We keep getting asked for a small tilting dividing head by tool rooms, repair shops and training schools with light milling machines. They cut gears, splines, flats and hole circles in short runs, and the big heads are too heavy and too dear for them. Plain indexing is enough, with no geared drive from the table. I want it complete with a self-centring chuck, 1,200 a year, at a works cost of about 600 dollars.

It has to fit what they own: 14 mm DIN 650 T-slots with M12 bolts, tailstocks of 100 mm centre height, and chucks and centres for a 1 1/2 inch x 8 TPI screwed nose with a Morse 2 socket. What sits on the table should stay within 180 x 105 mm. One person must be able to lift it, so 22 kg at most with the chuck on. It should follow the usual 40-turn indexing tables and give every division from 2 to 50. Squares, hexagons and octagons must go quickly, without counting turns. The spindle has to tilt from 10 degrees below level to upright, readable to a degree.

The chuck should grip round work from 3 to 50 mm, and 12 mm bar must pass right through when the spindle is level. Reckon on 500 N of cutting force at the jaws, on work up to 50 mm across. The head lives among chips and coolant, gets oil from a can when someone remembers, and will be kept for decades, so the owner must be able to take up wear in the drive and end play in the spindle with ordinary tools.

# The design

**What the cut asks for**

The 500 N does two things. On 50 mm work it twists the spindle with 500 x 0.025 = 12.5 Nm. It also tries to tip the head. With the jaw tips 146.5 mm from the tilt axis, that is 73 Nm on whatever holds the angle. Everything turns slowly and by hand, so stiffness and wear matter more than speed.

The mass limit settles the chuck. A 125 mm iron body, 52 mm high with a 30 mm bore, weighs about 4.3 kg. A 160 mm chuck scales by (160/125)³ = 2.1 and adds nearly 5 kg. My estimate for the whole head is 19 kg with the small chuck, so the larger one breaks 22 kg. The scroll of the 125 mm chuck still drives the jaws out to 55 mm.

**Holding the angle**

I could hang the spindle housing between two cheeks on trunnions, or lay it as a drum in a cradle. A trunnion clamp acting at 25 mm radius needs 73/0.025 = 2.9 kN of friction. At 70 mm the drum's rim needs 1.04 kN. The drum wins, and it rests on iron over more than 100 degrees of arc at every tilt.

The drum is 130 mm across with a 145 mm rim, and both drum and base are 91 mm wide. The rim has 30 degree dovetail flanks. Two M10 studs each draw a pair of shoes together; the shoes wedge under the flanks and pull the drum down into the cradle. With 30 Nm on a nut, a stud pulls about 30/(0.2 x 0.010) = 15 kN. A little under half reaches the flank and the rest goes through the shoe's heel, so each flank carries about 8.3 kN. Four flanks at 0.1 friction and 70 mm hold 4 x 8,300 x 0.1 x 0.07 = 230 Nm.

A 6 mm pin in a track of the rim stops the tilt at -10.5 and +90.5 degrees. The extra half degree lets the owner set the spindle truly upright with an indicator.

The base is open in front so that the chuck can come down to level. It has a 13 mm slot at each end, a recess for the rear nut and spanner, and two bought 14 mm tenons that drop into the table's slot. A half-round way in the rear wall lets bar out behind the 14 mm spindle bore.

**Forty turns to one**

The 40:1 ratio points to a single-start worm and a 40-tooth wheel. At module 2 the wheel would be about 84 mm over its teeth, as wide as the whole flange of the front bearing's seat. Module 1.25 gives 53 mm, which goes into the drum from the front. The worm's pitch diameter is 16 mm, so its lead angle is atan(1.25/16) = 4.5 degrees, low enough for friction to resist back-driving.

The worm is case-hardened 16MnCr5 and the wheel phosphor bronze. The full 12.5 Nm would put 500 N on the teeth, so the wheel has a throat and bears on lines. I estimate at most 460 MPa of contact pressure there, still to be tested. In normal use the spindle lock carries the cut instead.

For quick indexing the spindle must turn freely. A clutch between wheel and spindle would add length and lost motion. I put the worm in an eccentric iron hub instead. Its 3.5 mm throw, turned 60 degrees, moves the worm 3.03 mm away and leaves it 0.28 mm clear of the wheel. Turned back, the hub meets a stop screw that sets the backlash, so the same parts take up wear. Two jammed lock nuts set the worm's end play.

With the worm out, a 6 mm pin enters one of 24 holes at 50 mm radius in a plate behind the chuck. A small rack and pinion moves it from the side away from the crank. Twenty-four holes cover squares, hexagons and octagons.

For the other divisions, three plates carry circles of 15 to 20, 21 to 33 and 37 to 49 holes. Together they give every number from 2 to 50. The slotted crank reaches all six circles of a plate, and two sector arms save counting.

**Spindle and its lock**

The spindle is C45 with a ground pilot and socket. A 32007 tapered roller bearing takes the front. The wheel can't pass through the bearing's cup, so the cup sits in a separate iron seat that goes into the drum together with spindle and wheel.

A second tapered bearing at the rear would be good, but the cost aim argues against it. The rear load is about 1 kN, and on a journal 28 mm across and 25 mm long that is 1.4 MPa. A hardened journal running in the iron will do. A needle thrust bearing and a split nut set the preload.

The lock is an M10 screw that pushes a brass plug under the rear journal. A 100 N hand, 55 mm from the screw's axis, gives 5.5 Nm. The screw's end is only 6 mm across and rubs less than a nut's face, so I count on 5.5/(0.14 x 0.010) = 4 kN along the screw. The plug meets the journal at about 47 degrees, so with friction on both its sides the journal gets 4/(cos 47° + 2 x 0.12 x sin 47°) = 4.7 kN, with the same on the bore opposite: 2 x 0.12 x 4,700 x 0.014 = 16 Nm, against the 12.5 needed.

**Making 1,200 a year**

Base, drum, backplate and chuck body are sand-cast iron, machined where they fit. At this volume that costs less than cutting them from solid, and it asks for draft and 2 to 3 mm of stock. Bearing seat, hub and chuck cover are turned from iron bar, the hub in two chuckings 3.5 mm apart and the others with their fits cut in one. Plates are turned and drilled with stock drills. Arms and crank are milled from flat bar; shoes, levers and handles are turned.

The scroll, pinions and jaws are case-hardened. The scroll is ground only on its bore and faces. The worm needs run-out at both ends of its thread, and its flanks are polished after hardening. The wheel's throat needs a hob of the worm's size; without one I have the teeth milled one by one, which is slow. Bearings, lock nuts, disc springs, the T-slot nut, oilers, tenons, pins and screws are bought.

**Putting it together**

The cone, the seat with its cup, key, wheel and nut go on the spindle, and this group enters the drum from the front. The thrust bearing and split nut follow from behind. Next come the direct pin with its pinion, then the lock. The worm goes in with its hub turned out and is swung into mesh. The wheel is shimmed until its throat is central, the pair is run in, and then the stop screw is set. The plate for quick indexing is screwed to the spindle's collar. The drum is laid in the cradle and clamped; hole plate, arms and crank follow. The chuck is built separately, its jaws wound in last, and is screwed on.

**Check against the brief**

- Footprint: met, 160 x 91 mm within 180 x 105 mm.
- Mass: met by estimate, 19 kg of the 22 kg allowed.
- T-slots, M12 bolts, 100 mm centres, nose and Morse 2 socket: met, with 14 mm tenons, 13 mm bolt slots, the level spindle 100 mm above the table, a 38.1 mm nose with 8 threads to the inch and a socket 17.78 mm across at its mouth.
- 40-turn tables and divisions 2 to 50: met, with one start on 40 teeth and 18 hole circles.
- Quick indexing: met, 24 positions, once two hub screws are slackened and the worm is swung out.
- Tilt: met, from -10.5 to +90.5 degrees with 1 degree ticks, with the supplied screw in the front slot. With the chuck on, the backplate would meet an ordinary nut there at about -5 degrees. The M12 x 35 screw has a 7 mm head and is used without a washer, which leaves 100 - 70 x sin 10.5° - 65 x cos 10.5° - 15.5 - 7 = 0.8 mm at the lower stop. Its T-slot nut comes with it.
- Grip: met, from 3 to 50 mm. At -10 degrees, jaws 54.5 mm long would reach the table when they point down and are opened beyond about 49 mm. These are 52.5 mm long, which leaves 100 - 127 x sin 10° - 77.9 x cos 10° = 1.2 mm under their corners at 50 mm.
- 12 mm bar: met, 14 mm bore.
- 500 N cut: met on paper, with 16 Nm at the lock against 12.5, and 230 Nm at the tilt clamp against 73 from the cut and 12 from the weight of chuck and bar. Both depend on friction and are to be tested. A cut that tends to unscrew the chuck is held only by how hard the chuck was tightened on the nose. So it must be pulled up to 30 Nm with a hook spanner, the quick-indexing pin holding the spindle and the worm swung out. With 0.1 friction at 21 mm on both thread and shoulder, against 0.5 mm for the thread's lead, it then takes 30 x (4.2 - 0.5)/(4.2 + 0.5) = 24 Nm to undo, which is to be tested too.
- Wear: met for mesh, worm end play and spindle preload, with hexagon keys, an 8 mm open spanner for the hub screws, and ordinary hook and pin spanners. Radial wear of the rear journal can't be adjusted, and decades of life on occasional oil aren't shown. That stays open until a wear test; if the bore wears too fast, the drum needs a replaceable bush there.
- Chips and coolant: to be tested. There are no rubbing seals, only a lip 0.3 mm clear of the spindle's collar and closed oil holes.
- 600 dollars: not costed. Castings, machining and bought parts must be priced at 1,200 a year before release. The plain rear journal, sand castings and bought standard parts serve it; the milled wheel works against it, and a special hob is the first saving to look at.

Two habits go with the design. The head is nose-heavy, so it must be held while the clamp nuts are slack. A chuck that drops can crush a hand, so two disc springs lie rims together under each clamp nut, and the clamp presses them flat. Flat, each pushes with 2.0 kN and has 0.45 mm to spring back. The first quarter turn of slackening takes 0.375 mm, or 0.19 mm from each, so the stud keeps 2.0 x 0.26/0.45 = 1.2 kN. That holds 230 x 1.2/15 = 18 Nm, against 12 Nm from 6 kg of chuck 95 mm out and 3 kg of bar 220 mm out. The crank's needle also needs a long 9 mm pull, because its tip has to pass over the sector arms' washer.

design.py (build123d, millimetres) builds the pieces and their assembly, and ends with product, the parts list, where each made piece names the folder of its shop programs. Its other words: bodies: what moves as one, the first standing still; joins: how the copies of a body hold; joints: a tree, each at 0 in the pose drawn; after: joints that move first; holds_by: the pair that keeps a setting, or hand, or load; stops: copies that meet at the end of a range; couples: gears, screws, belts and cables; followers: pushed along until they touch; springs: their two ends; order: each copy with the way it comes from, and how far; show: about six seconds of the product at work; stands: false if it is held, hung or bolted down; mounted: what a wall, door or bench holds; comes_out: pulls right out; beside: lies by the product; pushed: stays until it is moved on; carries: the load of its use; yearly: how many are made in a year; spec: the ratings, loads, sizes and flows of such a product; tolerances: datums, sizes and fits that matter, by piece. Part 1 of 2:

FILE: design.py
"""Semi-universal dividing head, 100 mm centre height, 40:1, with a 125 mm three-jaw scroll chuck."""
from math import acos, asin, atan, cos, degrees, hypot, pi, radians, sin, sqrt, tan

from build123d import *

TILT, JAWS_AT, ROW_AT, ARMS_AT, CLIP_AT = 47.5, -5, 177, -48, -50
TILT_RANGE, TILT_OVER = (-10, 90), 0.5  # the stops lie beyond the scale's ends, so that the spindle can be set truly upright
TILT_STOPS = (TILT_RANGE[0] - TILT_OVER, TILT_RANGE[1] + TILT_OVER)
PITCH = {3: 0.5, 4: 0.7, 5: 0.8, 6: 1, 8: 1.25, 10: 1.5}  # ISO coarse threads
FIT, PRESS = 0.04, 0.02  # play of a ground or turned shaft in its bore; undersize of a dowel's hole in steel
EDGE, SUNK_M4 = 0.5, 9.2  # broken edges; countersink for ISO 10642

# Base; x = 0 under the tilt axis
CENTRE, HALF, REAR, TOE, STEP, FOOT = 100, 45.5, -92.5, 67.5, 30.5, 15.5
SLOT, SLOT_X = 13, 56  # for M12 table bolts
NOOK_W, NOOK_TOP, NOOK_DEEP, NOOK_R = 40, 48, 28, 6  # room for the rear bolt, its washer and a spanner
RELIEF_H, RELIEF_DEEP = 1.5, 0.7
BAR_WAY = 20  # half-round way through the rear wall, for a bar or drawbar in the level spindle
TENON_W, TENON_L, TENON_H, TENON_SINK, TENON_SCREW, TENON_TAPPED = 14, 22, 10, 6.5, 6, 12.5  # DIN 6322 tenons for a DIN 650 T-slot of 14
KEYWAY_DEEP, TENONS_AT = TENON_H / 2, (-52, 36.5)  # the front tenon's screw hole runs through the foot
DRUM_R, RIM_R, RIM_HALF, FLANK, FLANK_R, ROOT_R = 65, 72.5, 31, 30, 72, 2
CRADLE_R, GROOVE_R, GROOVE_HALF = DRUM_R + 0.05, RIM_R + 0.5, RIM_HALF + 0.1  # square groove, the shoes alone hook the dovetail
CLAMP_R, CLAMPS_AT, CLAMP_D, CLAMP_DEEP, STUD, STUD_L, STUD_HOLE = 79, (207, 276), 25, 18, 10, 105, 10.5
SHOE_D, SHOE_L, SHOE_OUT, DOT, DOT_R = 24.6, 16, 45, 3, 8
DISC = (10.2, 20, 1.1)  # two disc springs under each clamp nut, drawn flat, keep the head from dropping as the nut is eased
DOT_L, DOT_PLAY, DOT_DEEP = 20, 0.5, 22  # a tapped shoe's pin lies in a slot that opens into the stud's hole
FAR_DOT, FAR_DOT_R = 2, 8.75  # a plain shoe has a spring pin midway between bore and rim, which enters a hole in the base
HEEL_AT, HEEL_H = 5.5, 1.4  # a shoe is a strap: its toe meets the dovetail first, then it rocks in its bore onto this heel
SHOE_VEE = RIM_HALF + (GROOVE_R - FLANK_R) * tan(radians(FLANK)) - (SHOE_OUT - SHOE_L)
STOP_AT, STOP_D, STOP_L, STOP_TIP = 240, 6, 16, 69.5  # tilt stop pin
TRACK_W, TRACK_R, TRACK_CUTTER, TRACK_SHORT, TRACK_END, TRACK_DEEP = 7, 69, 25, 6.5, 10, 4  # its track in the rim ends in two holes, whose walls meet it squarely
TRACK = (STOP_AT - TILT_STOPS[1] + TRACK_SHORT, STOP_AT - TILT_STOPS[0] - TRACK_SHORT)
INDEX_L, INDEX_W, INDEX_H, INDEX_X, INDEX_Y, INDEX_HOLES = 17, 12, 7, -74, -38, (-4, 4)
MARK_H, MARK_L, TICK_DEEP, TICKS = 4, 4, 0.2, (9.5, 11, 13)
ZERO_AT = 180 - degrees(asin(MARK_H / DRUM_R))

# Body and spindle; lengths run along the spindle from the tilt axis
FRONT, SEAT_FLOOR, SEAT_D, ROOM_D, ROOM_FLOOR = 29, 12, 67, 56, -20
JOURNAL, THRUST_AT, THRUST_ROOM = 28, -46, 44
FLANGE_D, FLANGE_T, SEAT_END, SEAT_LIP, SEAT_PCD, SEAT_SINK, SEAT_SCREWS_AT = 84, 6, 14, 55, 74, 4.2, 60
BEARING_D, BEARING_OUT, BEARING_W = 35, 62, 18  # 32007
THRUST_D, THRUST_OUT, THRUST_W = 25, 42, 4  # needle thrust bearing
BEARING_AT, CONE_SEAT, CUP_SEAT = FRONT + FLANGE_T - BEARING_W, BEARING_D + 0.02, BEARING_OUT - 0.03  # seats near m6 and N7
COLLAR_D, REGISTER_D, DIRECT_AT, DIRECT_D, DIRECT_T, DIRECT_PCD, DIRECT_SCREWS_AT = 62.4, 45, 40, 114, 8, 56, 10
DAM_D, DAM_BORE, DAM_TOP = 66, 63, DIRECT_AT - 0.5  # the seat's lip stands round the collar and keeps coolant off the bearing
DIRECT_HOLES, DIRECT_R, DIRECT_HOLE, RIM_TICK, RIM_TICK_DEEP, RIM_TICKS = 24, 50, 6, 1, 0.1, (2.5, 3.5, 4.5)
SHOULDER = DIRECT_AT + DIRECT_T + 0.5
NOSE_D, NOSE_PITCH, NOSE_L, PILOT_L = 38.1, 25.4 / 8, 24, 4  # 1 1/2-8 spindle nose with a pilot of 1.500 inch
MORSE_D, MORSE_TAPER, MORSE_L, THROUGH = 17.78, 0.04995, 67, 14  # Morse 2 socket to ISO 296
TAIL, FINE, WHEEL_THREAD, WHEEL_BORE, WHEEL_NUT = -61, 1.5, 30, 32, (45, 7)
KEY_W, KEY_L, KEY_DEEP, KEY_SEAT, KEYWAY_TO = 5, 16, 3, 4.98, 18.3  # DIN 6885 key in a P9 seat
NUT_D, NUT_L, LEAF, SLIT, PINCH_R, SPANNER_DEEP = 42, 10, 3, 1, 16.8, 4  # split nut
OILER_AT, OILER_D, OILER_L, OILER_TOP, OILER_FACE, OIL_WAY, OIL_BRANCH = -32, 6.35, 7, 61, 10, 5, 20  # feeds the rear journal, and by a branch the wheel room
POINTER_AT, POINTER_T, POINTER_W, POINTER_FLAT, POINTER_BEND, POINTER_R, POINTER_L = 70, 1, 10, 6, 22, 1, 13
POINTER_TAPPED, POINTER_DRILLED = 10.3, 11.6  # the drill's point stays clear of the direct pin's bore

# Direct pin and spindle lock, worked from the far side
PIN_D, PIN_BACK, PIN_L, PIN_TIP = 10, -19, 42, 5
PIN_STROKE = DIRECT_AT - PIN_BACK - PIN_L
RACK_M, RACK_PITCH_R, RACK_GAPS, SPUR_TEETH, SPUR_AT, SPUR_D, SPUR_HALF = 1, 4, 7, 12, 1, 14, 6
SPUR_SHIFT = 0.3  # keeps the pinion's roots whole; its tips stay at the journal's size
SPUR_UP = DIRECT_R - RACK_PITCH_R - RACK_M * (SPUR_TEETH / 2 + SPUR_SHIFT)
KEEPER_Y, KEEPER_GROOVE, LOCK_STEP = 37, 10, 31
KNOB_D, KNOB_AT, LEVER_D, LEVER_THREAD, LEVER_SHANK, LEVER_TAPPED = 20, HALF + 1.5, 10, 8, 11, 12
KNOB_END, LEVER_Y, LEVER_L, SPUR_LEVER_AT = 60, 53.5, 26, 190  # the pin's lever is low, and too short to reach the clamp nuts
LOCK_END, LOCK_LEVER_Y, LOCK_LEVER_L, LOCK_LEVER_AT = 74, 66.5, 52, 250  # the lock's lever turns all round, over that one and the clamp studs
LOCK_AT, LOCK_DROP, LOCK_D, LOCK_GAP = -33, 11, 10, 0.3  # the lock passes under the spindle's axis, so that its plug wedges on the journal
PLUG_D, PLUG_AT, PLUG_L = 8.3, 5 + LOCK_GAP, 12
LOCK_TIP = PLUG_AT + PLUG_L

# Worm drive; heights run toward the crank from the spindle's middle plane
MODULE, TEETH, WORM_PD, WORM_AT, WHEEL_W, WHEEL_L, WHEEL_HUB, BACKLASH = 1.25, 40, 16, -4, 12, 18, 42, 0.08
LEAD, LEAD_ANGLE, MESH = pi * MODULE, degrees(atan(MODULE / WORM_PD)), (MODULE * TEETH + WORM_PD) / 2
WORM_D, WORM_ROOT, WORM_HALF = WORM_PD + 2 * MODULE, WORM_PD - 2.5 * MODULE, 10
WORM_GAP = LEAD / 2 - 2.5 * MODULE * tan(radians(20))  # width of the thread's root
WHEEL_AT = WORM_AT - WHEEL_W / 2
WHEEL_D = 53
THROAT_R, WORKING_R, FLOOR_R = (WORM_PD / 2 + k * MODULE for k in (-1, 0.8, 1.25))  # from the worm's axis to the wheel's tips, the foot of its flanks and its roots
THROW, RELEASE, SLEEVE_D, SLEEVE_END, WORM_ROOM, SHAFT_D, STUB_D = 3.5, 60, 28, 19, 14, 12, 10  # eccentric hub
HUB_D, HUB_T, HUB_R, HUB_SCREWS_AT, NECK_D, CUP_AT, CUP_Z = 63, 6, 26, 120, 37, 25, 57.3  # hexagon screws, for a spanner behind the hole plate
HUB_SLOT_W, HUB_SLOT = 6, (1.1 - RELEASE, 2)
HUB_FLAT, HUB_FLAT_L, BACK_STOP, BACK_STOP_Y = 9, 7, 8, 22.5  # backlash stop
PLATE_AT, PLATE_D, PLATE_T, PLATE_PCD, SPIGOT_D, SPIGOT_END = 63, 98, 5, 30, 20, 75.5
END_PLAY, STUB_PITCH, THRUST_NUT = 0.01, 0.75, (18, 4)  # two KM0 nuts, jammed, set the worm's end play and take up its wear; plates and arms pass over them
JOURNAL_END = SPIGOT_END - 2.5
CIRCLES, FIRST_R, CIRCLE_STEP, HOLE_D, HOLE_DEEP, IN_CIRCLE, IN_HOLE = (37, 39, 41, 43, 47, 49), 23.5, 4.5, 3, 3.5, 2, 9  # depth of the holes
COARSE_CIRCLES, MIDDLE_CIRCLES = (15, 16, 17, 18, 19, 20), (21, 23, 27, 29, 31, 33)  # with these two change plates the head divides by every number to 50
SPARES_X, SPARES_Y = -50, (130, 235)  # they lie behind the base
TABLE_SCREW, TABLE_NUT = (12, 35, 18, 7), (22, 8, 16)  # for the front slot: the backplate passes over this low head at the lower stop
TABLE_SCREW_AT, TABLE_NUT_AT = (20, 120), (20, 150)  # they lie beside the plates
PLATE_FACE = PLATE_AT + PLATE_T
NEEDLE_R, CRANK_AT = FIRST_R + IN_CIRCLE * CIRCLE_STEP, ROW_AT + IN_HOLE * 360 / CIRCLES[IN_CIRCLE]
RING_R, ARM_BORE, ARM_T, ARM_W, ARM_GAP, ARM_SQUEEZE, ARM_BEVEL, ARM_BEVEL_AT, ARM_SCREW = 20, SPIGOT_D + 0.06, 4, 9, 0.2, 0.2, 2, 27, (22, 5)
CLIP_D, CLIP_T, CLIP_SEAT, CLIP_GROOVE, CLIP_THROAT, CLIP_LIFT, CLIP_WING, CLIP_BEND, CLIP_R = 34, 0.5, 17, 1, 16.7, 1, 10, 9, 2
CLIP_FREE = 7  # the wings are bent this much further than they sit: 0.9 of preload, 20 N on the arms
CLIP_RELIEF_D, CLIP_RELIEF_AT = 16, -4.5  # lets the clip spread over its seat
TAB_W, TAB_AT, TAB_L = 11, 15, 2  # turned up from a flat at the clip's back, for a thumb; the arms' washer passes outside it
CLIP_Z = PLATE_FACE + ARM_T + CLIP_LIFT
CRANK_T, CRANK_W, CRANK_L, CRANK_EDGE, CRANK_SLOT, CRANK_SLOT_X = 6, 20, 51, 0.8, 8, (12.5, 51)
WASHER_D, WASHER_TOP, WASHER_T, WASHER_RIM, WASHER_HOLE = 17, 11, 3, 1, 6.4
CRANK_Z = SPIGOT_END + END_PLAY + 2 * THRUST_NUT[1]
CRANK_FACE = CRANK_Z + CRANK_T
BARREL_D, BARREL_THREAD, BARREL_BORE, BARREL_FLOOR, BARREL_END = 14, 12, 9, 118, 124
BARREL_FLATS, FLATS_AT, FLATS_L = 12, CRANK_FACE + 2, 6  # for a spanner
NEEDLE_D, NEEDLE_L, NEEDLE_IN, PULL, STEM_D, SPRING_D, SPRING_WIRE, SPRING_L, SPRING_FREE = HOLE_D - 0.08, 8.2, 2.2, 9, 6, 8.5, 0.7, 24, 33
GRIP_D, GRIP_AT, GRIP_END, ROLL_PIN, ROLL_PIN_Z = 18, 99, 142, 3, 133

# Chuck; heights from its back face
CHUCK_AT, CHUCK_D, CHUCK_H, CHUCK_BORE = 71, 125, 52, 30
BACK_D, BACK_T, BOSS_D, NOTCH_W, NOTCH_DEEP, NOTCH_R, NOTCHES_AT = 130, 9, 48, 9, 2, 2.2, 70
RECESS_D, RECESS_H, MOUNT_PCD, MOUNT_SINK = 95, 3.5, 108, 5.2  # 125 mm plain-back mount, 3 x M8
POST_D, POST_PLAY, POST_END, COVER_T, COVER_PCD, COVER_BOSS, COVER_NOTCH = 56, 0.08, 8, 4, 43, 66, 8
JAW_W, WEB_W, WAY_FLOOR, RIB = 16, 8.5, 34.5, (41, 48)
SCROLL_D, SCROLL_BACK, SCROLL_ROOT, SCROLL_TOP, SPIRAL_R, SPIRAL_PITCH, SPIRAL_ARCS = 94, 30.5, 34.3, 37.5, 30, 7, 13
BEVEL_M, BEVEL_ANGLE, PINION_TEETH, CROWN_TEETH, BEVEL_PLAY, CROWN_ROOT_R = 2.25, 30, 8, 42, 0.15, 0.75
CONE_R, PINION_R, BEVEL_TIP = BEVEL_M * CROWN_TEETH / 2, BEVEL_M * PINION_TEETH / 2, 0.8 * BEVEL_M
CROWN_SLOPE = degrees(atan((PINION_R + (pi * BEVEL_M / 2 + BEVEL_PLAY) / 2 / tan(radians(BEVEL_ANGLE))) / CONE_R))
CROWN_FLANK = degrees(asin(sin(radians(BEVEL_ANGLE)) / cos(radians(CROWN_SLOPE))))
PINION_Z, PINION_D, PINION_JOURNAL, PINION_END, SQUARE, SQUARE_DEEP, SQUARE_MOUTH, SQUARE_AT = 19.5, 22, 21.94, 61.5, 8, 8, 13.4, 28
TOOTH_IN, TOOTH_OUT, SPIGOT_PIN, SPIGOT_IN = 38, 47.5, 7, 24.5
RETAINER, RETAINER_L, DOG_D, DOG_L = 6, 10, 4, 3  # ISO 4028 screws keep the pinions in, and come out to clean the chuck
JAW_OPEN, JAW_L, JAW_STEPS, JAW_RISE, JAW_LAND, JAW_BEVEL, STEP_R = 11.5, 52.5, (17.5, 36), (23.5, 13.5, 4), 2, 30, 28  # short enough to clear the table at -10 degrees on 50 mm work
SERRATION, NOSE_CUT, NOSE_GROOVES, STEP_CUT, STEP_GROOVES = 2.5, 2, [1.5 + 4.5 * k for k in range(5)], 1.5, (0, 5)
JAW_TOOTH, JAW_PLAY = 3.3, 0.06

# Turns that lay a piece's z along the spindle, toward the crank, and toward the far side
ALONG, NEAR, FAR, OVER = Rot(0, 90, 0), Rot(90, 0, 0), Rot(-90, 0, 0), Rot(180, 0, 0)
UP, DOWN = (Align.CENTER, Align.CENTER, Align.MIN), (Align.CENTER, Align.CENTER, Align.MAX)
CUT = Mode.SUBTRACT


def polar(r, angle):
    return r * cos(radians(angle)), r * sin(radians(angle))


def ring(pcd, first=0, count=3):
    return [polar(pcd / 2, first + 360 * k / count) for k in range(count)]


def radial(angle, r, z=0):
    """A place r from the z axis, with its own z pointing outward."""
    return Rot(0, 0, angle) * Pos(r, 0, z) * ALONG


def grade(k):
    """Which of three lengths tick k of a scale has."""
    return (k % 5 == 0) + (k % 10 == 0)


def turned(*corners, mode=Mode.ADD):
    """Revolves corners (diameter, z) or (diameter, z, chamfer) about z."""
    points, outline = [Vector(c[0] / 2, c[1]) for c in corners], []
    for k, (corner, p) in enumerate(zip(corners, points)):
        beside = points[k - 1], points[(k + 1) % len(points)]
        outline += [p + (q - p).normalized() * corner[2] for q in beside] if len(corner) > 2 else [p]
    with BuildSketch(Plane.XZ) as half:
        Polygon(*outline, align=None)
    revolve(half.sketch, Axis.Z, mode=mode)


def bore(d, depth):
    Cylinder(d / 2, depth, align=DOWN, mode=CUT)


def tapped(d, depth):
    """A blind thread, drilled three pitches deeper."""
    bore(d, depth)
    bore(d - PITCH[d], depth + 3 * PITCH[d])


def sunk_m4(depth):
    """Clearance hole and countersink for ISO 10642 M4."""
    bore(4.5, depth)
    Cone(0, SUNK_M4 / 2, SUNK_M4 / 2, align=DOWN, mode=CUT)


def tick(length):
    """An engraved line along x."""
    with BuildPart() as line:
        with BuildSketch(Plane.YZ):
            Polygon((0, -TICK_DEEP), (2 * TICK_DEEP, TICK_DEEP), (-2 * TICK_DEEP, TICK_DEEP), align=None)
        extrude(amount=length)
    return line.part


def tooth_gap(module, teeth, angle, tip, root, play):
    """One gap of an involute wheel, centred on +x; flanks are arcs through three points of the involute."""
    pitch, involute = module * teeth / 2, lambda a: tan(a) - a
    base = pitch * cos(radians(angle))
    foot = max(base, root)
    flank = [polar(r, degrees(pi / 2 / teeth + play / 2 / pitch - involute(radians(angle)) + involute(acos(base / r))))
             for r in (foot, (foot + tip) / 2, tip + 0.1)]
    other = [(x, -y) for x, y in flank]
    with BuildSketch() as gap:
        with BuildLine():
            ThreePointArc(*flank)
            Polyline(flank[2], (tip + 1, 0), other[2])
            ThreePointArc(*other)
            if root < base:
                ThreePointArc(flank[0], (root, 0), other[0])
            else:
                Line(flank[0], other[0])
        make_face()
    return gap.sketch


def bent_strip(thickness, radius, flat, angle, leg, start):
    """Side view of a strip that lies on y = 0 from x = start to flat, then bends down by angle."""
    with BuildSketch() as side:
        with BuildLine():
            Line((start, 0), (flat, 0))
            under = CenterArc((flat, -radius), radius, 90, -angle)
            end = PolarLine(under @ 1, leg, -angle)
            over = CenterArc((flat, -radius), radius + thickness, 90, -angle)
            Polyline(end @ 1, end @ 1 + (over @ 1 - under @ 1), over @ 1)
            Polyline((start, 0), (start, thickness), (flat, thickness))
        make_face()
    return side.sketch


# Places in the base
TILT_AXIS = Pos(0, 0, CENTRE)
CLAMPS = [TILT_AXIS * NEAR * Rot(0, 0, a) * Pos(CLAMP_R, 0) for a in CLAMPS_AT]
STOP_PIN = TILT_AXIS * NEAR * radial(STOP_AT, STOP_TIP)
INDEX = Pos(INDEX_X, INDEX_Y, CENTRE)
TENONS = [Pos(x, 0, KEYWAY_DEEP) * OVER for x in TENONS_AT]
# Places in the body
HUB = NEAR * Pos(WORM_AT + THROW, -MESH)
WORM = NEAR * Pos(WORM_AT, -MESH)
SPUR = FAR * Pos(SPUR_AT, -SPUR_UP)
LOCK = FAR * Pos(LOCK_AT, LOCK_DROP)
KEEPERS = [SPUR * radial(270, KEEPER_GROOVE / 2, KEEPER_Y), LOCK * radial(180, KEEPER_GROOVE / 2, KEEPER_Y)]
POINTER = NEAR * Rot(0, 0, POINTER_AT - 90) * Pos(0, RIM_R) * FAR
STOP_SCREW = Pos(WORM_AT + THROW + BACK_STOP, -BACK_STOP_Y, -MESH - HUB_FLAT) * OVER
TRACK_ENDS = [NEAR * radial(STOP_AT - a, RIM_R) * Pos(0, side * (TRACK_END - STOP_D) / 2) for a, side in zip(TILT_STOPS, (-1, 1))]
# Place in the hub
CUP = Pos(-THROW, 0) * radial(CUP_AT, NECK_D / 2, CUP_Z)


def base_outline():
    with BuildSketch() as outline:
        Polygon((REAR, 0), (TOE, 0), (TOE, FOOT), (STEP, FOOT), (STEP, CENTRE), (REAR, CENTRE), align=None)
        with Locations((0, CENTRE)):
            Circle(CRADLE_R, mode=CUT)
    return outline.sketch


def make_base():
    with BuildPart() as base:
        with BuildSketch(Plane.XZ):
            add(base_outline())
        extrude(amount=HALF, both=True)
        chamfer(base.faces().filter_by(Axis.Y).edges(), EDGE)
        with Locations(TILT_AXIS * NEAR):
            Cylinder(GROOVE_R, 2 * GROOVE_HALF, mode=CUT)
        with Locations((STEP, 0, FOOT)):
            Box(2 * RELIEF_DEEP, 2 * HALF, RELIEF_H, align=UP, mode=CUT)
        with BuildSketch():
            SlotCenterPoint((TOE, 0), (SLOT_X, 0), SLOT)
        extrude(amount=FOOT, mode=CUT)
        with BuildSketch(Plane.YZ.offset(REAR)):
            with Locations((0, (FOOT + NOOK_TOP) / 2)):
                RectangleRounded(NOOK_W, NOOK_TOP - FOOT, NOOK_R)
            Rectangle(SLOT, 4 * FOOT)
            with Locations((0, CENTRE)):
                Circle(BAR_WAY / 2)
        extrude(amount=NOOK_DEEP, mode=CUT)
        Box(-2 * REAR, TENON_W, KEYWAY_DEEP, align=UP, mode=CUT)
        with Locations(*TENONS):
            tapped(TENON_SCREW, TENON_TAPPED)
        with Locations(*[clamp * side * Pos(0, 0, HALF) for clamp in CLAMPS for side in (Pos(), OVER)]):
            bore(CLAMP_D, CLAMP_DEEP)
            bore(STUD_HOLE, HALF)
        with BuildSketch(*[Plane(clamp).offset(HALF) for clamp in CLAMPS]):
            SlotCenterPoint((DOT_R / 2, 0), (DOT_R, 0), DOT + DOT_PLAY)
        extrude(amount=-DOT_DEEP, mode=CUT)
        with Locations(*[clamp * OVER * Pos(FAR_DOT_R, 0, HALF) for clamp in CLAMPS]):
            bore(FAR_DOT + DOT_PLAY, DOT_DEEP)
        with Locations(STOP_PIN * OVER):
            bore(STOP_D, STOP_L)
        with Locations(*[INDEX * Pos(x, 0) for x in INDEX_HOLES]):
            tapped(3, 6)
    return base.part

def make_body():
    """x along the spindle, z up when it is level."""
    neck = RIM_HALF - (FLANK_R - DRUM_R) * tan(radians(FLANK))
    with BuildPart() as body:
        with BuildSketch() as half:
            Polygon((0, 0), (RIM_R, 0), (RIM_R, RIM_HALF), (FLANK_R, RIM_HALF), (DRUM_R, neck), (DRUM_R, HALF), (0, HALF), align=None)
            fillet(half.vertices().sort_by_distance((DRUM_R, neck))[0], ROOT_R)  # round root of the dovetail
            mirror(about=Plane.XZ)
        revolve(axis=Axis.Y)
        split(bisect_by=Plane.YZ.offset(FRONT), keep=Keep.BOTTOM)
        with BuildSketch(Plane.XZ):
            SlotArc(Edge.make_circle(TRACK_R + TRACK_CUTTER / 2, start_angle=TRACK[0], end_angle=TRACK[1]), TRACK_CUTTER)
        extrude(amount=TRACK_W / 2, both=True, mode=CUT)
        with Locations(*TRACK_ENDS):
            bore(TRACK_END, TRACK_DEEP)
            with Locations((0, 0, -TRACK_DEEP)):
                Cone(0, TRACK_END / 2, 0.3 * TRACK_END, align=DOWN, mode=CUT)
        with Locations(ALONG * Pos(0, 0, FRONT)):
            bore(SEAT_D, FRONT - SEAT_FLOOR)
            bore(ROOM_D, FRONT - ROOM_FLOOR)
            bore(JOURNAL, FRONT + RIM_R)
            with Locations(*ring(SEAT_PCD, SEAT_SCREWS_AT)):
                tapped(4, 12)
            with Locations((-DIRECT_R, 0)):
                bore(PIN_D, FRONT - PIN_BACK)
            with Locations((-OIL_BRANCH, 0)):
                bore(OIL_WAY, FRONT - OILER_AT)
        with Locations(ALONG * Pos(0, 0, THRUST_AT)):
            bore(THRUST_ROOM, RIM_R)
        with Locations(HUB * Pos(0, 0, HALF)):
            bore(SLEEVE_D, HALF + WORM_ROOM)
            with Locations(*ring(2 * HUB_R, HUB_SCREWS_AT, 2)):
                tapped(5, 12)
        with Locations(SPUR * Pos(0, 0, HALF)):
            bore(SPUR_D, HALF + SPUR_HALF + 2)
            Cone(SPUR_D / 2, SPUR_D / 2 + EDGE, EDGE, align=DOWN, mode=CUT)
        with Locations(LOCK * Pos(0, 0, HALF)):
            bore(SPUR_D, HALF - LOCK_STEP)
            bore(LOCK_D, HALF - LOCK_TIP + 2)
            bore(LOCK_D - PITCH[LOCK_D], HALF - PLUG_AT + 2)
        with Locations(*[keeper * Pos(0, 0, 30) for keeper in KEEPERS]):
            bore(5, 30 + KEEPER_GROOVE / 2)
        with Locations(STOP_SCREW * Pos(0, 0, -2) * OVER):
            bore(5, MESH + 2)
        with Locations(POINTER):
            bore(5, POINTER_TAPPED)
            bore(5 - PITCH[5], POINTER_DRILLED)
        with Locations((OILER_AT, 0, OILER_TOP)):
            Cylinder(OILER_FACE / 2, RIM_R, align=UP, mode=CUT)
            bore(OILER_D, OILER_L + 2)
            bore(OIL_WAY, OILER_TOP)
        add([NEAR * Rot(0, 0, ZERO_AT - k) * Pos(DRUM_R - TICKS[grade(k)], 0, HALF) * tick(TICKS[2] + 1)
             for k in range(TILT_RANGE[0], TILT_RANGE[1] + 1)], mode=CUT)
    return body.part


def make_shoe(hole, pin_hole, pin_r):
    """Outer face on z = 0; the vee across its inner end lies on the dovetail, and the tilt axis is toward -x."""
    reach = 2 * SHOE_VEE / tan(radians(FLANK))
    with BuildPart() as shoe:
        turned((hole, 0, EDGE), (SHOE_D, 0, 1.5), (SHOE_D, -SHOE_L - HEEL_H), (hole, -SHOE_L - HEEL_H))
        with Locations((HEEL_AT, 0, -SHOE_L)):
            Box(SHOE_D, SHOE_D, HEEL_H, align=(Align.MAX, Align.CENTER, Align.MAX), mode=CUT)
        with BuildSketch(Plane.XZ):
            with Locations((GROOVE_R - CLAMP_R, -SHOE_L)):
                Polygon((0, SHOE_VEE), (-reach, -SHOE_VEE), (reach, -SHOE_VEE), align=None)
        revolve(axis=Axis((-CLAMP_R, 0, 0), (0, 0, 1)), mode=CUT)
        with Locations((pin_r, 0)):
            bore(pin_hole, SHOE_L + HEEL_H)
    return shoe.part


def make_tapped_shoe():
    return make_shoe(STUD, DOT - PRESS, DOT_R)


def make_plain_shoe():
    return make_shoe(STUD_HOLE, FAR_DOT, FAR_DOT_R)


def make_tilt_index():
    with BuildPart() as block:
        Box(INDEX_L, INDEX_W, INDEX_H, align=UP)
        chamfer(block.edges().filter_by(Axis.Z), EDGE)
        with Locations(*[(x, 0, INDEX_H) for x in INDEX_HOLES]):  # screws
            bore(6, 3.2)
            bore(3.4, INDEX_H)
        add(Pos(INDEX_L / 2 - MARK_L, -INDEX_W / 2, MARK_H) * NEAR * tick(MARK_L), mode=CUT)
    return block.part


def pointer_outline(tip):
    with BuildSketch() as outline:
        Circle(POINTER_W / 2)
        Polygon((0, -POINTER_W / 2), (POINTER_FLAT + 2, -POINTER_W / 2), (tip, -0.5), (tip, 0.5),
                (POINTER_FLAT + 2, POINTER_W / 2), (0, POINTER_W / 2), align=None)
        Circle(5.3 / 2, mode=CUT)
    return outline.sketch


def make_pointer():
    side = bent_strip(POINTER_T, POINTER_R, POINTER_FLAT, POINTER_BEND, POINTER_L, -POINTER_W / 2)
    with BuildPart() as pointer:
        with BuildSketch(Plane.XZ):
            add(side)
        extrude(amount=POINTER_W / 2, both=True)
        extrude(pointer_outline(side.bounding_box().max.X), POINTER_L, both=True, mode=Mode.INTERSECT)
    return pointer.part


def make_spindle():
    nose, collar, wheel_end = SHOULDER + NOSE_L, BEARING_AT + BEARING_W, WHEEL_AT + WHEEL_L
    pilot, socket = SHOULDER + PILOT_L, SHOULDER + NOSE_L - MORSE_L
    with BuildPart() as spindle:
        turned((THROUGH, TAIL), (THRUST_D, TAIL, 1), (THRUST_D, THRUST_AT + 0.5), (JOURNAL - FIT, THRUST_AT + 0.5, EDGE),
               (JOURNAL - FIT, ROOM_FLOOR + 2), (WHEEL_THREAD, ROOM_FLOOR + 2, 0.9), (WHEEL_THREAD, WHEEL_AT - 2),
               (WHEEL_THREAD - 2.3, WHEEL_AT - 2), (WHEEL_THREAD - 2.3, WHEEL_AT + 0.5), (WHEEL_BORE - 0.02, WHEEL_AT + 0.5, EDGE),
               (WHEEL_BORE - 0.02, wheel_end), (CONE_SEAT, wheel_end, 0.3), (CONE_SEAT, collar), (REGISTER_D, collar),
               (REGISTER_D, collar + 0.5), (COLLAR_D, collar + 0.5, 0.3), (COLLAR_D, DIRECT_AT), (REGISTER_D - FIT, DIRECT_AT),
               (REGISTER_D - FIT, SHOULDER, 0.3), (NOSE_D, SHOULDER), (NOSE_D, pilot), (NOSE_D - 4.5, pilot),
               (NOSE_D - 4.5, pilot + 5), (NOSE_D, pilot + 5), (NOSE_D, nose, 2), (MORSE_D, nose),
               (MORSE_D - MORSE_TAPER * MORSE_L, socket), (THROUGH, socket))
        with BuildSketch(Plane.YZ.offset(WHEEL_BORE / 2 - KEY_DEEP)):
            with Locations((0, WHEEL_AT + WHEEL_L / 2)):
                SlotOverall(KEY_L, KEY_SEAT, rotation=90)
        extrude(amount=KEY_W, mode=CUT)
        with Locations(*[(*p, DIRECT_AT) for p in ring(DIRECT_PCD, DIRECT_SCREWS_AT)]):
            bore(4, DIRECT_AT - collar)
    return spindle.part


def make_bearing_seat():
    top = FRONT + FLANGE_T
    with BuildPart() as seat:
        turned((SEAT_LIP, SEAT_END), (SEAT_D - 0.02, SEAT_END, EDGE), (SEAT_D - 0.02, FRONT), (FLANGE_D, FRONT), (FLANGE_D, top, 0.8),
               (DAM_D, top), (DAM_D, DAM_TOP), (DAM_BORE, DAM_TOP), (DAM_BORE, top), (CUP_SEAT, top - 1), (CUP_SEAT, BEARING_AT), (SEAT_LIP, BEARING_AT))
        with Locations(*[(*p, top) for p in ring(SEAT_PCD, SEAT_SCREWS_AT)]):
            bore(7.5, SEAT_SINK)
            bore(4.5, FLANGE_T)
    return seat.part


def wheel_blank():
    with BuildPart() as blank:
        turned((WHEEL_BORE, 0, EDGE), (WHEEL_D, 0), (WHEEL_D, WHEEL_W), (WHEEL_HUB, WHEEL_W), (WHEEL_HUB, WHEEL_L, EDGE), (WHEEL_BORE, WHEEL_L, 0.3))
        with Locations((0, 0, WHEEL_W / 2)):
            Torus(MESH, THROAT_R, mode=CUT)
    return blank.part


def wheel_flank(y, z, side):
    """The point of a wheel's flank that the worm's thread touches, y from the worm's axis and z off the middle plane."""
    r, pitch, lean = hypot(y, z), MODULE * TEETH / 2, side * tan(radians(20))
    along = side * (LEAD / 2 + BACKLASH) / 2 - lean * (r - WORM_PD / 2) + MODULE / 2 * atan(z / y)
    past = (y - WORM_PD / 2) / (lean * y / r + MODULE / 2 * z / r ** 2)
    return Vector(MESH - y, past).rotate(Axis.Z, degrees((along - past) / pitch))


def wheel_gap(z):
    """The gap between two of the wheel's teeth, z off the middle plane."""
    foot, top, root = sqrt(WORKING_R ** 2 - z ** 2), THROAT_R - EDGE, MESH - sqrt(FLOOR_R ** 2 - z ** 2)
    left, right = [[wheel_flank(foot + (top - foot) * k / 4, z, side) for k in range(5)] for side in (1, -1)]
    with BuildSketch(Plane.XY.offset(WHEEL_W / 2 + z)) as gap:
        with BuildLine():
            add([Edge.make_spline(flank, parameters=[0, 1, 2, 3, 4]) for flank in (left, right)])
            Line(left[-1], right[-1])
            Polyline(left[0], left[0].normalized() * root, right[0].normalized() * root, right[0])
        make_face()
    return gap.sketch


def make_worm_wheel():
    """Bronze, with a throat: its flanks wrap round the worm and bear on lines. They are milled, for want of a hob of the worm's size"""
    with BuildPart() as gap:
        loft([wheel_gap(WHEEL_W * k / 8) for k in range(-4, 5)])
    with BuildPart() as wheel:
        add(wheel_blank())
        with PolarLocations(0, TEETH, 180 / TEETH):
            add(gap.part, mode=CUT)
        Box(KEYWAY_TO, KEY_W, WHEEL_L, align=(Align.MIN, Align.CENTER, Align.MIN), mode=CUT)
    return wheel.part


SPANNER_HOLES = ring(2 * PINCH_R, 120)[:2]


def make_split_nut():
    with BuildPart() as nut:
        turned((THRUST_D, 0), (NUT_D, 0, EDGE), (NUT_D, NUT_L, EDGE), (THRUST_D, NUT_L))
        with Locations((0, 0, NUT_L - LEAF)):
            Box(NUT_D, NUT_D, SLIT, align=(Align.MIN, Align.CENTER, Align.MAX), mode=CUT)
        with Locations((PINCH_R, 0, NUT_L)):
            bore(4.5, LEAF)
            bore(4, NUT_L)
        with Locations(*[(*p, NUT_L) for p in SPANNER_HOLES]):
            bore(4, SPANNER_DEEP)
    return nut.part


def make_direct_plate():
    with BuildPart() as plate:
        turned((REGISTER_D, 0, EDGE), (DIRECT_D, 0), (DIRECT_D, DIRECT_T, EDGE), (REGISTER_D, DIRECT_T))
        with Locations(*[(*p, DIRECT_T) for p in ring(2 * DIRECT_R, 0, DIRECT_HOLES)]):
            bore(DIRECT_HOLE, DIRECT_T)
        with Locations(*[(*p, DIRECT_T) for p in ring(DIRECT_PCD, DIRECT_SCREWS_AT)]):
            sunk_m4(DIRECT_T)
        add([Solid.make_cylinder(RIM_TICK / 2, RIM_TICKS[grade(k)]).moved(Pos(polar((DIRECT_D + RIM_TICK) / 2 - RIM_TICK_DEEP, k)))
             for k in range(360)], mode=CUT)  # round-bottomed degree ticks
    return plate.part


def pin_blank():
    with BuildPart() as blank:
        turned((0, 0), (PIN_D - FIT, 0, 0.7), (PIN_D - FIT, PIN_L, EDGE), (DIRECT_HOLE - FIT, PIN_L), (DIRECT_HOLE - FIT, PIN_L + PIN_TIP, 0.8), (0, PIN_L + PIN_TIP))
    return blank.part


RACK = [SPUR_AT - PIN_BACK - (k - 1) * pi * RACK_M for k in range(RACK_GAPS + 1)]  # the gaps, from the pin's back end


def make_direct_pin():
    wide = lambda h: pi * RACK_M / 4 + BACKLASH / 2 + h * tan(radians(20))
    root, top = -1.25 * RACK_M, 1.25 * RACK_M
    with BuildPart() as pin:
        add(pin_blank())
        with BuildSketch(Plane.XZ):
            with Locations(*[(RACK_PITCH_R, z) for z in RACK]):
                Polygon((root, -wide(root)), (top, -wide(top)), (top, wide(top)), (root, wide(root)), align=None)
        extrude(amount=PIN_D, both=True, mode=CUT)
    return pin.part


def pinion_shaft_blank():
    neck, d = RACK_M * (SPUR_TEETH - 2.5) - 0.3, SPUR_D - FIT
    with BuildPart() as blank:
        turned((0, -SPUR_HALF), (d, -SPUR_HALF, EDGE), (d, SPUR_HALF), (neck, SPUR_HALF), (neck, 18), (d, 18), (d, KEEPER_Y - 2.55),
               (KEEPER_GROOVE, KEEPER_Y - 2.55), (KEEPER_GROOVE, KEEPER_Y + 2.7), (d, KEEPER_Y + 2.7), (d, KNOB_AT),
               (KNOB_D, KNOB_AT), (KNOB_D, KNOB_END, 1.5), (0, KNOB_END))
    return blank.part


def make_pinion_shaft():
    root, thicker = RACK_M * (SPUR_TEETH / 2 + SPUR_SHIFT - 1.25), 2 * SPUR_SHIFT * RACK_M * tan(radians(20))
    gap = tooth_gap(RACK_M, SPUR_TEETH, 20, SPUR_D / 2, root, BACKLASH - thicker)
    with BuildPart() as shaft:
        add(pinion_shaft_blank())
        with BuildSketch():
            with PolarLocations(0, SPUR_TEETH, 180 / SPUR_TEETH):
                add(gap)
        extrude(amount=SPUR_HALF, both=True, mode=CUT)
        with Locations(radial(SPUR_LEVER_AT, KNOB_D / 2, LEVER_Y)):
            tapped(LEVER_THREAD, LEVER_TAPPED)
    return shaft.part


def make_lock_shaft():
    step, d, groove = LOCK_STEP + 1.5, SPUR_D - 0.2, (KEEPER_Y - 2.5 - LOCK_GAP, KEEPER_Y + 3.5)
    with BuildPart() as shaft:
        turned((0, LOCK_TIP), (LOCK_D, LOCK_TIP, 2), (LOCK_D, step - 2.5), (LOCK_D - 2.3, step - 2.5), (LOCK_D - 2.3, step), (d, step),
               (d, groove[0]), (KEEPER_GROOVE, groove[0]), (KEEPER_GROOVE, groove[1]), (d, groove[1]), (d, KNOB_AT),
               (KNOB_D, KNOB_AT), (KNOB_D, LOCK_END, 1.5), (0, LOCK_END))
        with Locations(radial(LOCK_LEVER_AT, KNOB_D / 2, LOCK_LEVER_Y)):
            tapped(LEVER_THREAD, LEVER_TAPPED)
    return shaft.part


def plug_blank():
    with BuildPart() as blank:
        turned((0, PLUG_AT), (PLUG_D, PLUG_AT), (PLUG_D, LOCK_TIP, 0.3), (0, LOCK_TIP))
    return blank.part


def make_lock_plug():
    """Its hollow face lies on the journal, which also keeps it from turning."""
    with BuildPart() as plug:
        add(plug_blank())
        with Locations(Pos(0, -LOCK_DROP, LOCK_GAP) * ALONG):
            Cylinder((JOURNAL - FIT) / 2, 2 * PLUG_D, mode=CUT)
    return plug.part


def make_lever(length=LEVER_L):
    neck = LEVER_THREAD - 1.6
    with BuildPart() as lever:
        turned((0, -LEVER_SHANK), (LEVER_THREAD, -LEVER_SHANK, 0.9), (LEVER_THREAD, -2), (neck, -2), (neck, 0), (LEVER_D, 0), (LEVER_D, length), (0, length))
        fillet(lever.edges().sort_by(Axis.Z)[-1], 3)
    return lever.part


def make_lock_lever():
    return make_lever(LOCK_LEVER_L)


def worm_blank():
    relief, neck, end = WORM_ROOT - 0.2, STUB_D - 1.1, CRANK_FACE - 0.5
    with BuildPart() as blank:
        turned((0, -WORM_HALF), (WORM_D, -WORM_HALF, 2), (WORM_D, WORM_HALF), (relief, WORM_HALF), (relief, SLEEVE_END - 3),
               (WORM_D, SLEEVE_END - 3), (WORM_D, SLEEVE_END), (SHAFT_D - FIT, SLEEVE_END), (SHAFT_D - FIT, JOURNAL_END, 0.3),
               (neck, JOURNAL_END), (neck, JOURNAL_END + 2), (STUB_D, JOURNAL_END + 2), (STUB_D, end, 0.5), (0, end))
    return blank.part


WORM_PHASE = (90 + TILT - CRANK_AT) % 360  # where the groove crosses z = 0


def make_worm():
    """Its flanks are polished after hardening, for want of a thread grinder"""
    deep = 2.25 * MODULE + 0.2
    wide = WORM_GAP / 2 + deep * tan(radians(20))
    with BuildPart() as groove:
        with BuildSketch(Plane.XZ):
            with Locations((WORM_ROOT / 2, 0)):
                Polygon((0, -WORM_GAP / 2), (deep, -wide), (deep, wide), (0, WORM_GAP / 2), align=None)
        sweep(path=Edge.make_helix(LEAD, LEAD, WORM_PD / 2), is_frenet=True)
    with BuildPart() as worm:
        add(worm_blank())
        for k in range(-4, 3):
            add(Pos(0, 0, k * LEAD) * Rot(0, 0, WORM_PHASE) * groove.part, mode=CUT)
        with Locations(*[(0, side * (CRANK_SLOT - FIT + STUB_D) / 2, CRANK_Z - 0.5) for side in (1, -1)]):
            Box(STUB_D, STUB_D, CRANK_T, align=UP, mode=CUT)
        with Locations((0, 0, CRANK_FACE - 0.5)):
            tapped(6, 11)
    return worm.part


def hub_blank():
    with BuildPart() as blank:
        turned((0, SLEEVE_END), (SLEEVE_D - FIT, SLEEVE_END, EDGE), (SLEEVE_D - FIT, HALF), (HUB_D, HALF), (HUB_D, HALF + HUB_T, EDGE), (0, HALF + HUB_T))
    return blank.part

def make_worm_hub():
    """About the sleeve's axis; the worm runs THROW to one side."""
    with BuildPart() as hub:
        add(hub_blank())
        with Locations((-THROW, 0, HALF + HUB_T)):
            Cylinder(NECK_D / 2, PLATE_AT - HALF - HUB_T, align=UP)
            Cylinder((SPIGOT_D - FIT) / 2, SPIGOT_END - HALF - HUB_T, align=UP)
        with BuildSketch(Plane.XY.offset(CLIP_Z + CLIP_T)):
            with Locations((-THROW, 0)):
                Circle(SPIGOT_D)
                Circle(CLIP_SEAT / 2, mode=CUT)
        extrude(amount=-CLIP_GROOVE, mode=CUT)
        with Locations((-THROW, 0, SPIGOT_END)):
            bore(SHAFT_D, SPIGOT_END)
        with Locations(*[(x - THROW, y, PLATE_AT) for x, y in ring(PLATE_PCD, CUP_AT + 60)]):
            tapped(4, 7)
        with BuildSketch(Plane.XY.offset(HALF)):
            for a in (HUB_SCREWS_AT, HUB_SCREWS_AT + 180):
                SlotArc(Edge.make_circle(HUB_R, start_angle=a + HUB_SLOT[0], end_angle=a + HUB_SLOT[1]), HUB_SLOT_W)
        extrude(amount=HUB_T, mode=CUT)
        with Locations((0, -HUB_FLAT, SLEEVE_END)):
            Box(SLEEVE_D, SLEEVE_D, HUB_FLAT_L, align=(Align.CENTER, Align.MAX, Align.MIN), mode=CUT)
        with Locations(CUP):
            bore(5, 7)
            bore(5 - PITCH[5], NECK_D / 2)
    return hub.part


PLATE_SCREWS = ring(PLATE_PCD, CUP_AT + 60 + TILT - ROW_AT)


def hole_circles(counts):
    return [ring(2 * (FIRST_R + k * CIRCLE_STEP), 0, count) for k, count in enumerate(counts)]


def make_hole_plate(counts=CIRCLES):
    with BuildPart() as plate:
        turned((SPIGOT_D, 0, EDGE), (PLATE_D, 0, EDGE), (PLATE_D, PLATE_T, EDGE), (SPIGOT_D, PLATE_T))
        with Locations(*[(*p, PLATE_T) for circle in hole_circles(counts) for p in circle]):
            bore(HOLE_D, HOLE_DEEP)
        with Locations(*[(*p, PLATE_T) for p in PLATE_SCREWS]):
            sunk_m4(PLATE_T)
    return plate.part


def make_coarse_plate():
    return make_hole_plate(COARSE_CIRCLES)


def make_middle_plate():
    return make_hole_plate(MIDDLE_CIRCLES)


def arm_outline(side):
    """Ring and blade; the blade's counting edge lies on +x."""
    with BuildSketch() as outline:
        with Locations((PLATE_D / 4, side * ARM_W / 2)):
            Rectangle(PLATE_D / 2, ARM_W)
        Circle(PLATE_D / 2, mode=Mode.INTERSECT)
        Circle(RING_R)
        Circle(ARM_BORE / 2, mode=CUT)
    return outline.sketch


def make_arm(side, top, step):
    with BuildPart() as arm:
        extrude(arm_outline(side), top)
        with Locations((0, 0, step)):
            Cylinder(RING_R + ARM_GAP, ARM_T / 2, align=UP, mode=CUT)
        with BuildSketch(Plane.YZ.offset(ARM_BEVEL_AT)):
            Polygon((0, top), (side * ARM_BEVEL, top), (0, top - ARM_BEVEL), align=None)
        extrude(amount=PLATE_D / 2, mode=CUT)
        with Locations((ARM_BEVEL_AT, 0, top)):
            Cone(0, ARM_BEVEL, ARM_BEVEL, align=DOWN, mode=CUT)
    return arm.part


def make_inner_arm():
    """Its blade is a little lower than the outer ring, so that the washer squeezes that ring."""
    with BuildPart() as arm:
        add(make_arm(1, ARM_T - ARM_SQUEEZE, ARM_T / 2))
        with Locations((*ARM_SCREW, ARM_T)):
            bore(3, ARM_T)
    return arm.part


def make_outer_arm():
    """Its blade stands clear of the plate, so that its ring bears on the inner one."""
    with BuildPart() as arm:
        add(make_arm(-1, ARM_T, 0))
        Cylinder(PLATE_D, ARM_GAP, align=UP, mode=CUT)
    return arm.part


def clip_outline():
    with BuildSketch() as outline:
        Circle(CLIP_D / 2)
        Circle(CLIP_SEAT / 2 + 0.05, mode=CUT)
        with Locations((CLIP_RELIEF_AT, 0)):
            Circle(CLIP_RELIEF_D / 2, mode=CUT)
        with Locations((-TAB_AT, 0)):
            Rectangle(CLIP_D, CLIP_D, align=(Align.MAX, Align.CENTER), mode=CUT)
        Polygon((0, CLIP_THROAT / 2), (0, -CLIP_THROAT / 2), (3, -CLIP_THROAT / 2), (CLIP_D / 2, -CLIP_SEAT / 2 - 1),
                (CLIP_D / 2, CLIP_SEAT / 2 + 1), (3, CLIP_THROAT / 2), align=None, mode=CUT)
    return outline.sketch


def make_sector_clip():
    """A horseshoe as fitted: its two wings press on the outer arm, and spring down further when it is off."""
    with BuildPart() as clip:
        with BuildSketch(Plane.YZ):
            add(bent_strip(CLIP_T, CLIP_R, CLIP_WING, CLIP_BEND, CLIP_D / 2 - CLIP_WING, 0))
            mirror(about=Plane.YZ)
        extrude(amount=CLIP_D / 2, both=True)
        extrude(clip_outline(), 3, both=True, mode=Mode.INTERSECT)
        with BuildSketch(Plane.XZ.offset(-TAB_W / 2)):
            with Locations((0, CLIP_T)):
                add(bent_strip(CLIP_T, CLIP_R, TAB_AT, 90, TAB_L, TAB_AT - 2), rotation=180)
        extrude(amount=TAB_W)
    return clip.part


def make_crank():
    """The plunger stands at the origin, and the slot runs toward -x."""
    with BuildPart() as crank:
        with BuildSketch():
            SlotCenterPoint((-CRANK_L / 2, 0), (0, 0), CRANK_W)
        extrude(amount=CRANK_T)
        chamfer(crank.edges().group_by(Axis.Z)[-1], CRANK_EDGE)
        with BuildSketch():
            SlotCenterPoint((-sum(CRANK_SLOT_X) / 2, 0), (-CRANK_SLOT_X[0], 0), CRANK_SLOT)
            Circle(BARREL_THREAD / 2)
        extrude(amount=CRANK_T, mode=CUT)
    return crank.part


def make_crank_washer():
    with BuildPart() as washer:
        turned((WASHER_HOLE, 0), (WASHER_D, 0), (WASHER_D, WASHER_RIM), (WASHER_TOP, WASHER_T), (WASHER_HOLE, WASHER_T))
    return washer.part


def make_plunger_sleeve():
    relief = BARREL_THREAD - 1.4
    with BuildPart() as sleeve:
        turned((BARREL_BORE, CRANK_Z), (BARREL_THREAD, CRANK_Z, 0.6), (BARREL_THREAD, CRANK_FACE - 1.5), (relief, CRANK_FACE - 1.5),
               (relief, CRANK_FACE), (BARREL_D, CRANK_FACE), (BARREL_D, BARREL_END, EDGE), (STEM_D + 0.1, BARREL_END),
               (STEM_D + 0.1, BARREL_FLOOR), (BARREL_BORE, BARREL_FLOOR))
        with Locations(*[(0, side * (BARREL_FLATS + BARREL_D) / 2, FLATS_AT) for side in (1, -1)]):
            Box(BARREL_D, BARREL_D, FLATS_L, align=UP, mode=CUT)
    return sleeve.part


def make_needle():
    tip, seat, d = PLATE_FACE - NEEDLE_IN, BARREL_FLOOR - SPRING_L, BARREL_BORE - FIT
    with BuildPart() as needle:
        turned((0, tip), (NEEDLE_D, tip, 0.4), (NEEDLE_D, tip + NEEDLE_L), (d, CRANK_Z - 2), (d, seat), (STEM_D + 0.9, seat),
               (STEM_D + 0.9, BARREL_FLOOR - PULL), (STEM_D - FIT, BARREL_FLOOR - PULL), (STEM_D - FIT, GRIP_END, EDGE), (0, GRIP_END))
        with Locations(radial(0, GRIP_D / 2, ROLL_PIN_Z)):
            bore(ROLL_PIN, GRIP_D)
    return needle.part


def make_needle_spring():
    with BuildPart() as spring:
        Cylinder(SPRING_D / 2, SPRING_L, align=UP)
        Cylinder(SPRING_D / 2 - SPRING_WIRE, SPRING_L, align=UP, mode=CUT)
    return spring.part


def make_grip():
    with BuildPart() as grip:
        turned((BARREL_D + 0.3, GRIP_AT), (GRIP_D, GRIP_AT, EDGE), (GRIP_D, GRIP_END), (STEM_D, GRIP_END, 1), (STEM_D, BARREL_END), (BARREL_D + 0.3, BARREL_END))
        fillet(grip.edges().group_by(Axis.Z)[-1].sort_by(SortBy.RADIUS)[-1], 2)
        with Locations(radial(0, GRIP_D / 2, ROLL_PIN_Z)):
            bore(ROLL_PIN, GRIP_D)
    return grip.part


def make_backplate():
    end = SHOULDER - CHUCK_AT
    with BuildPart() as plate:
        turned((NOSE_D + FIT, end, 0.4), (BOSS_D, end, EDGE), (BOSS_D, -BACK_T), (BACK_D, -BACK_T, 1), (BACK_D, 0, 1), (RECESS_D - FIT, 0),
               (RECESS_D - FIT, RECESS_H, EDGE), (NOSE_D, RECESS_H), (NOSE_D, end + PILOT_L + 1), (NOSE_D + FIT, end + PILOT_L + 1))
        with Locations(*[Pos(*p, -BACK_T) * OVER for p in ring(MOUNT_PCD)]):
            bore(14, MOUNT_SINK)
            bore(9, BACK_T)
        with BuildSketch(Plane.XY.offset(end)):  # spanner notches
            with PolarLocations(BOSS_D / 2 - NOTCH_DEEP + NOTCH_W / 2, 2, NOTCHES_AT):
                RectangleRounded(NOTCH_W, NOTCH_W, NOTCH_R)
        extrude(amount=-end - BACK_T - 1, mode=CUT)
    return plate.part


PINIONS = [radial(a, 0, PINION_Z) for a in (60, 180, 300)]


def make_chuck_body():
    with BuildPart() as body:
        turned((RECESS_D, 0), (CHUCK_D, 0, EDGE), (CHUCK_D, CHUCK_H, 1.5), (CHUCK_BORE, CHUCK_H, EDGE), (CHUCK_BORE, POST_END),
               (POST_D - POST_PLAY, POST_END, EDGE), (POST_D - POST_PLAY, SCROLL_TOP + 0.1), (RECESS_D, SCROLL_TOP + 0.1))
        with BuildSketch(Plane.YZ) as way:
            with Locations((0, WAY_FLOOR)):
                Rectangle(JAW_W, CHUCK_H, align=(Align.CENTER, Align.MIN))
            with Locations(*[(side * (WEB_W + JAW_W) / 2, sum(RIB) / 2) for side in (1, -1)]):
                Rectangle(JAW_W, RIB[1] - RIB[0], mode=CUT)
        cutter = extrude(amount=CHUCK_D, mode=Mode.PRIVATE)
        with PolarLocations(0, 3):
            add(cutter, mode=CUT)
        with Locations(*[p * Pos(0, 0, CHUCK_D / 2) for p in PINIONS]):
            bore(PINION_D, CHUCK_D / 2 - TOOTH_IN)
            bore(SPIGOT_PIN, CHUCK_D / 2 - SPIGOT_IN + 3)
        with Locations(OVER):
            with Locations(*ring(MOUNT_PCD)):
                tapped(8, 15)
            with Locations(*ring(MOUNT_PCD, 60)):
                bore(RETAINER, PINION_Z)
            with Locations(*[(*p, -POST_END) for p in ring(COVER_PCD)]):
                tapped(4, 10)
    return body.part


def make_chuck_cover():
    """Its boss keeps the scroll forward, and is notched for the pinions' spigots."""
    back, top = POST_END - COVER_T, SCROLL_BACK - 0.1
    with BuildPart() as cover:
        turned((CHUCK_BORE + 1, back), (RECESS_D - 0.2, back, EDGE), (RECESS_D - 0.2, POST_END), (COVER_BOSS, POST_END), (COVER_BOSS, top, EDGE),
               (POST_D + 0.3, top), (POST_D + 0.3, POST_END), (CHUCK_BORE + 1, POST_END))
        with Locations((0, 0, PINION_Z - COVER_NOTCH / 2)):
            with PolarLocations(POST_D / 2, 3, 60):
                Box(2 * COVER_NOTCH, COVER_NOTCH, top, align=UP, mode=CUT)
        with Locations(*[Pos(*p, back) * OVER for p in ring(COVER_PCD)]):
            sunk_m4(COVER_T)
    return cover.part


def scroll_blank():
    tip = lambda r: PINION_Z + (PINION_R - BEVEL_TIP) * r / CONE_R
    with BuildPart() as blank:
        turned((POST_D, SCROLL_BACK, EDGE), (2 * TOOTH_IN, SCROLL_BACK), (2 * TOOTH_IN, tip(TOOTH_IN)), (SCROLL_D, tip(SCROLL_D / 2)),
               (SCROLL_D, SCROLL_TOP), (POST_D, SCROLL_TOP))
    return blank.part


def spiral(angle, side=0):
    """A point on the scroll's ridge: its middle, or its inner (-1) or outer (1) flank."""
    return polar(SPIRAL_R + SPIRAL_PITCH * (angle / 360 + side / 4), angle)
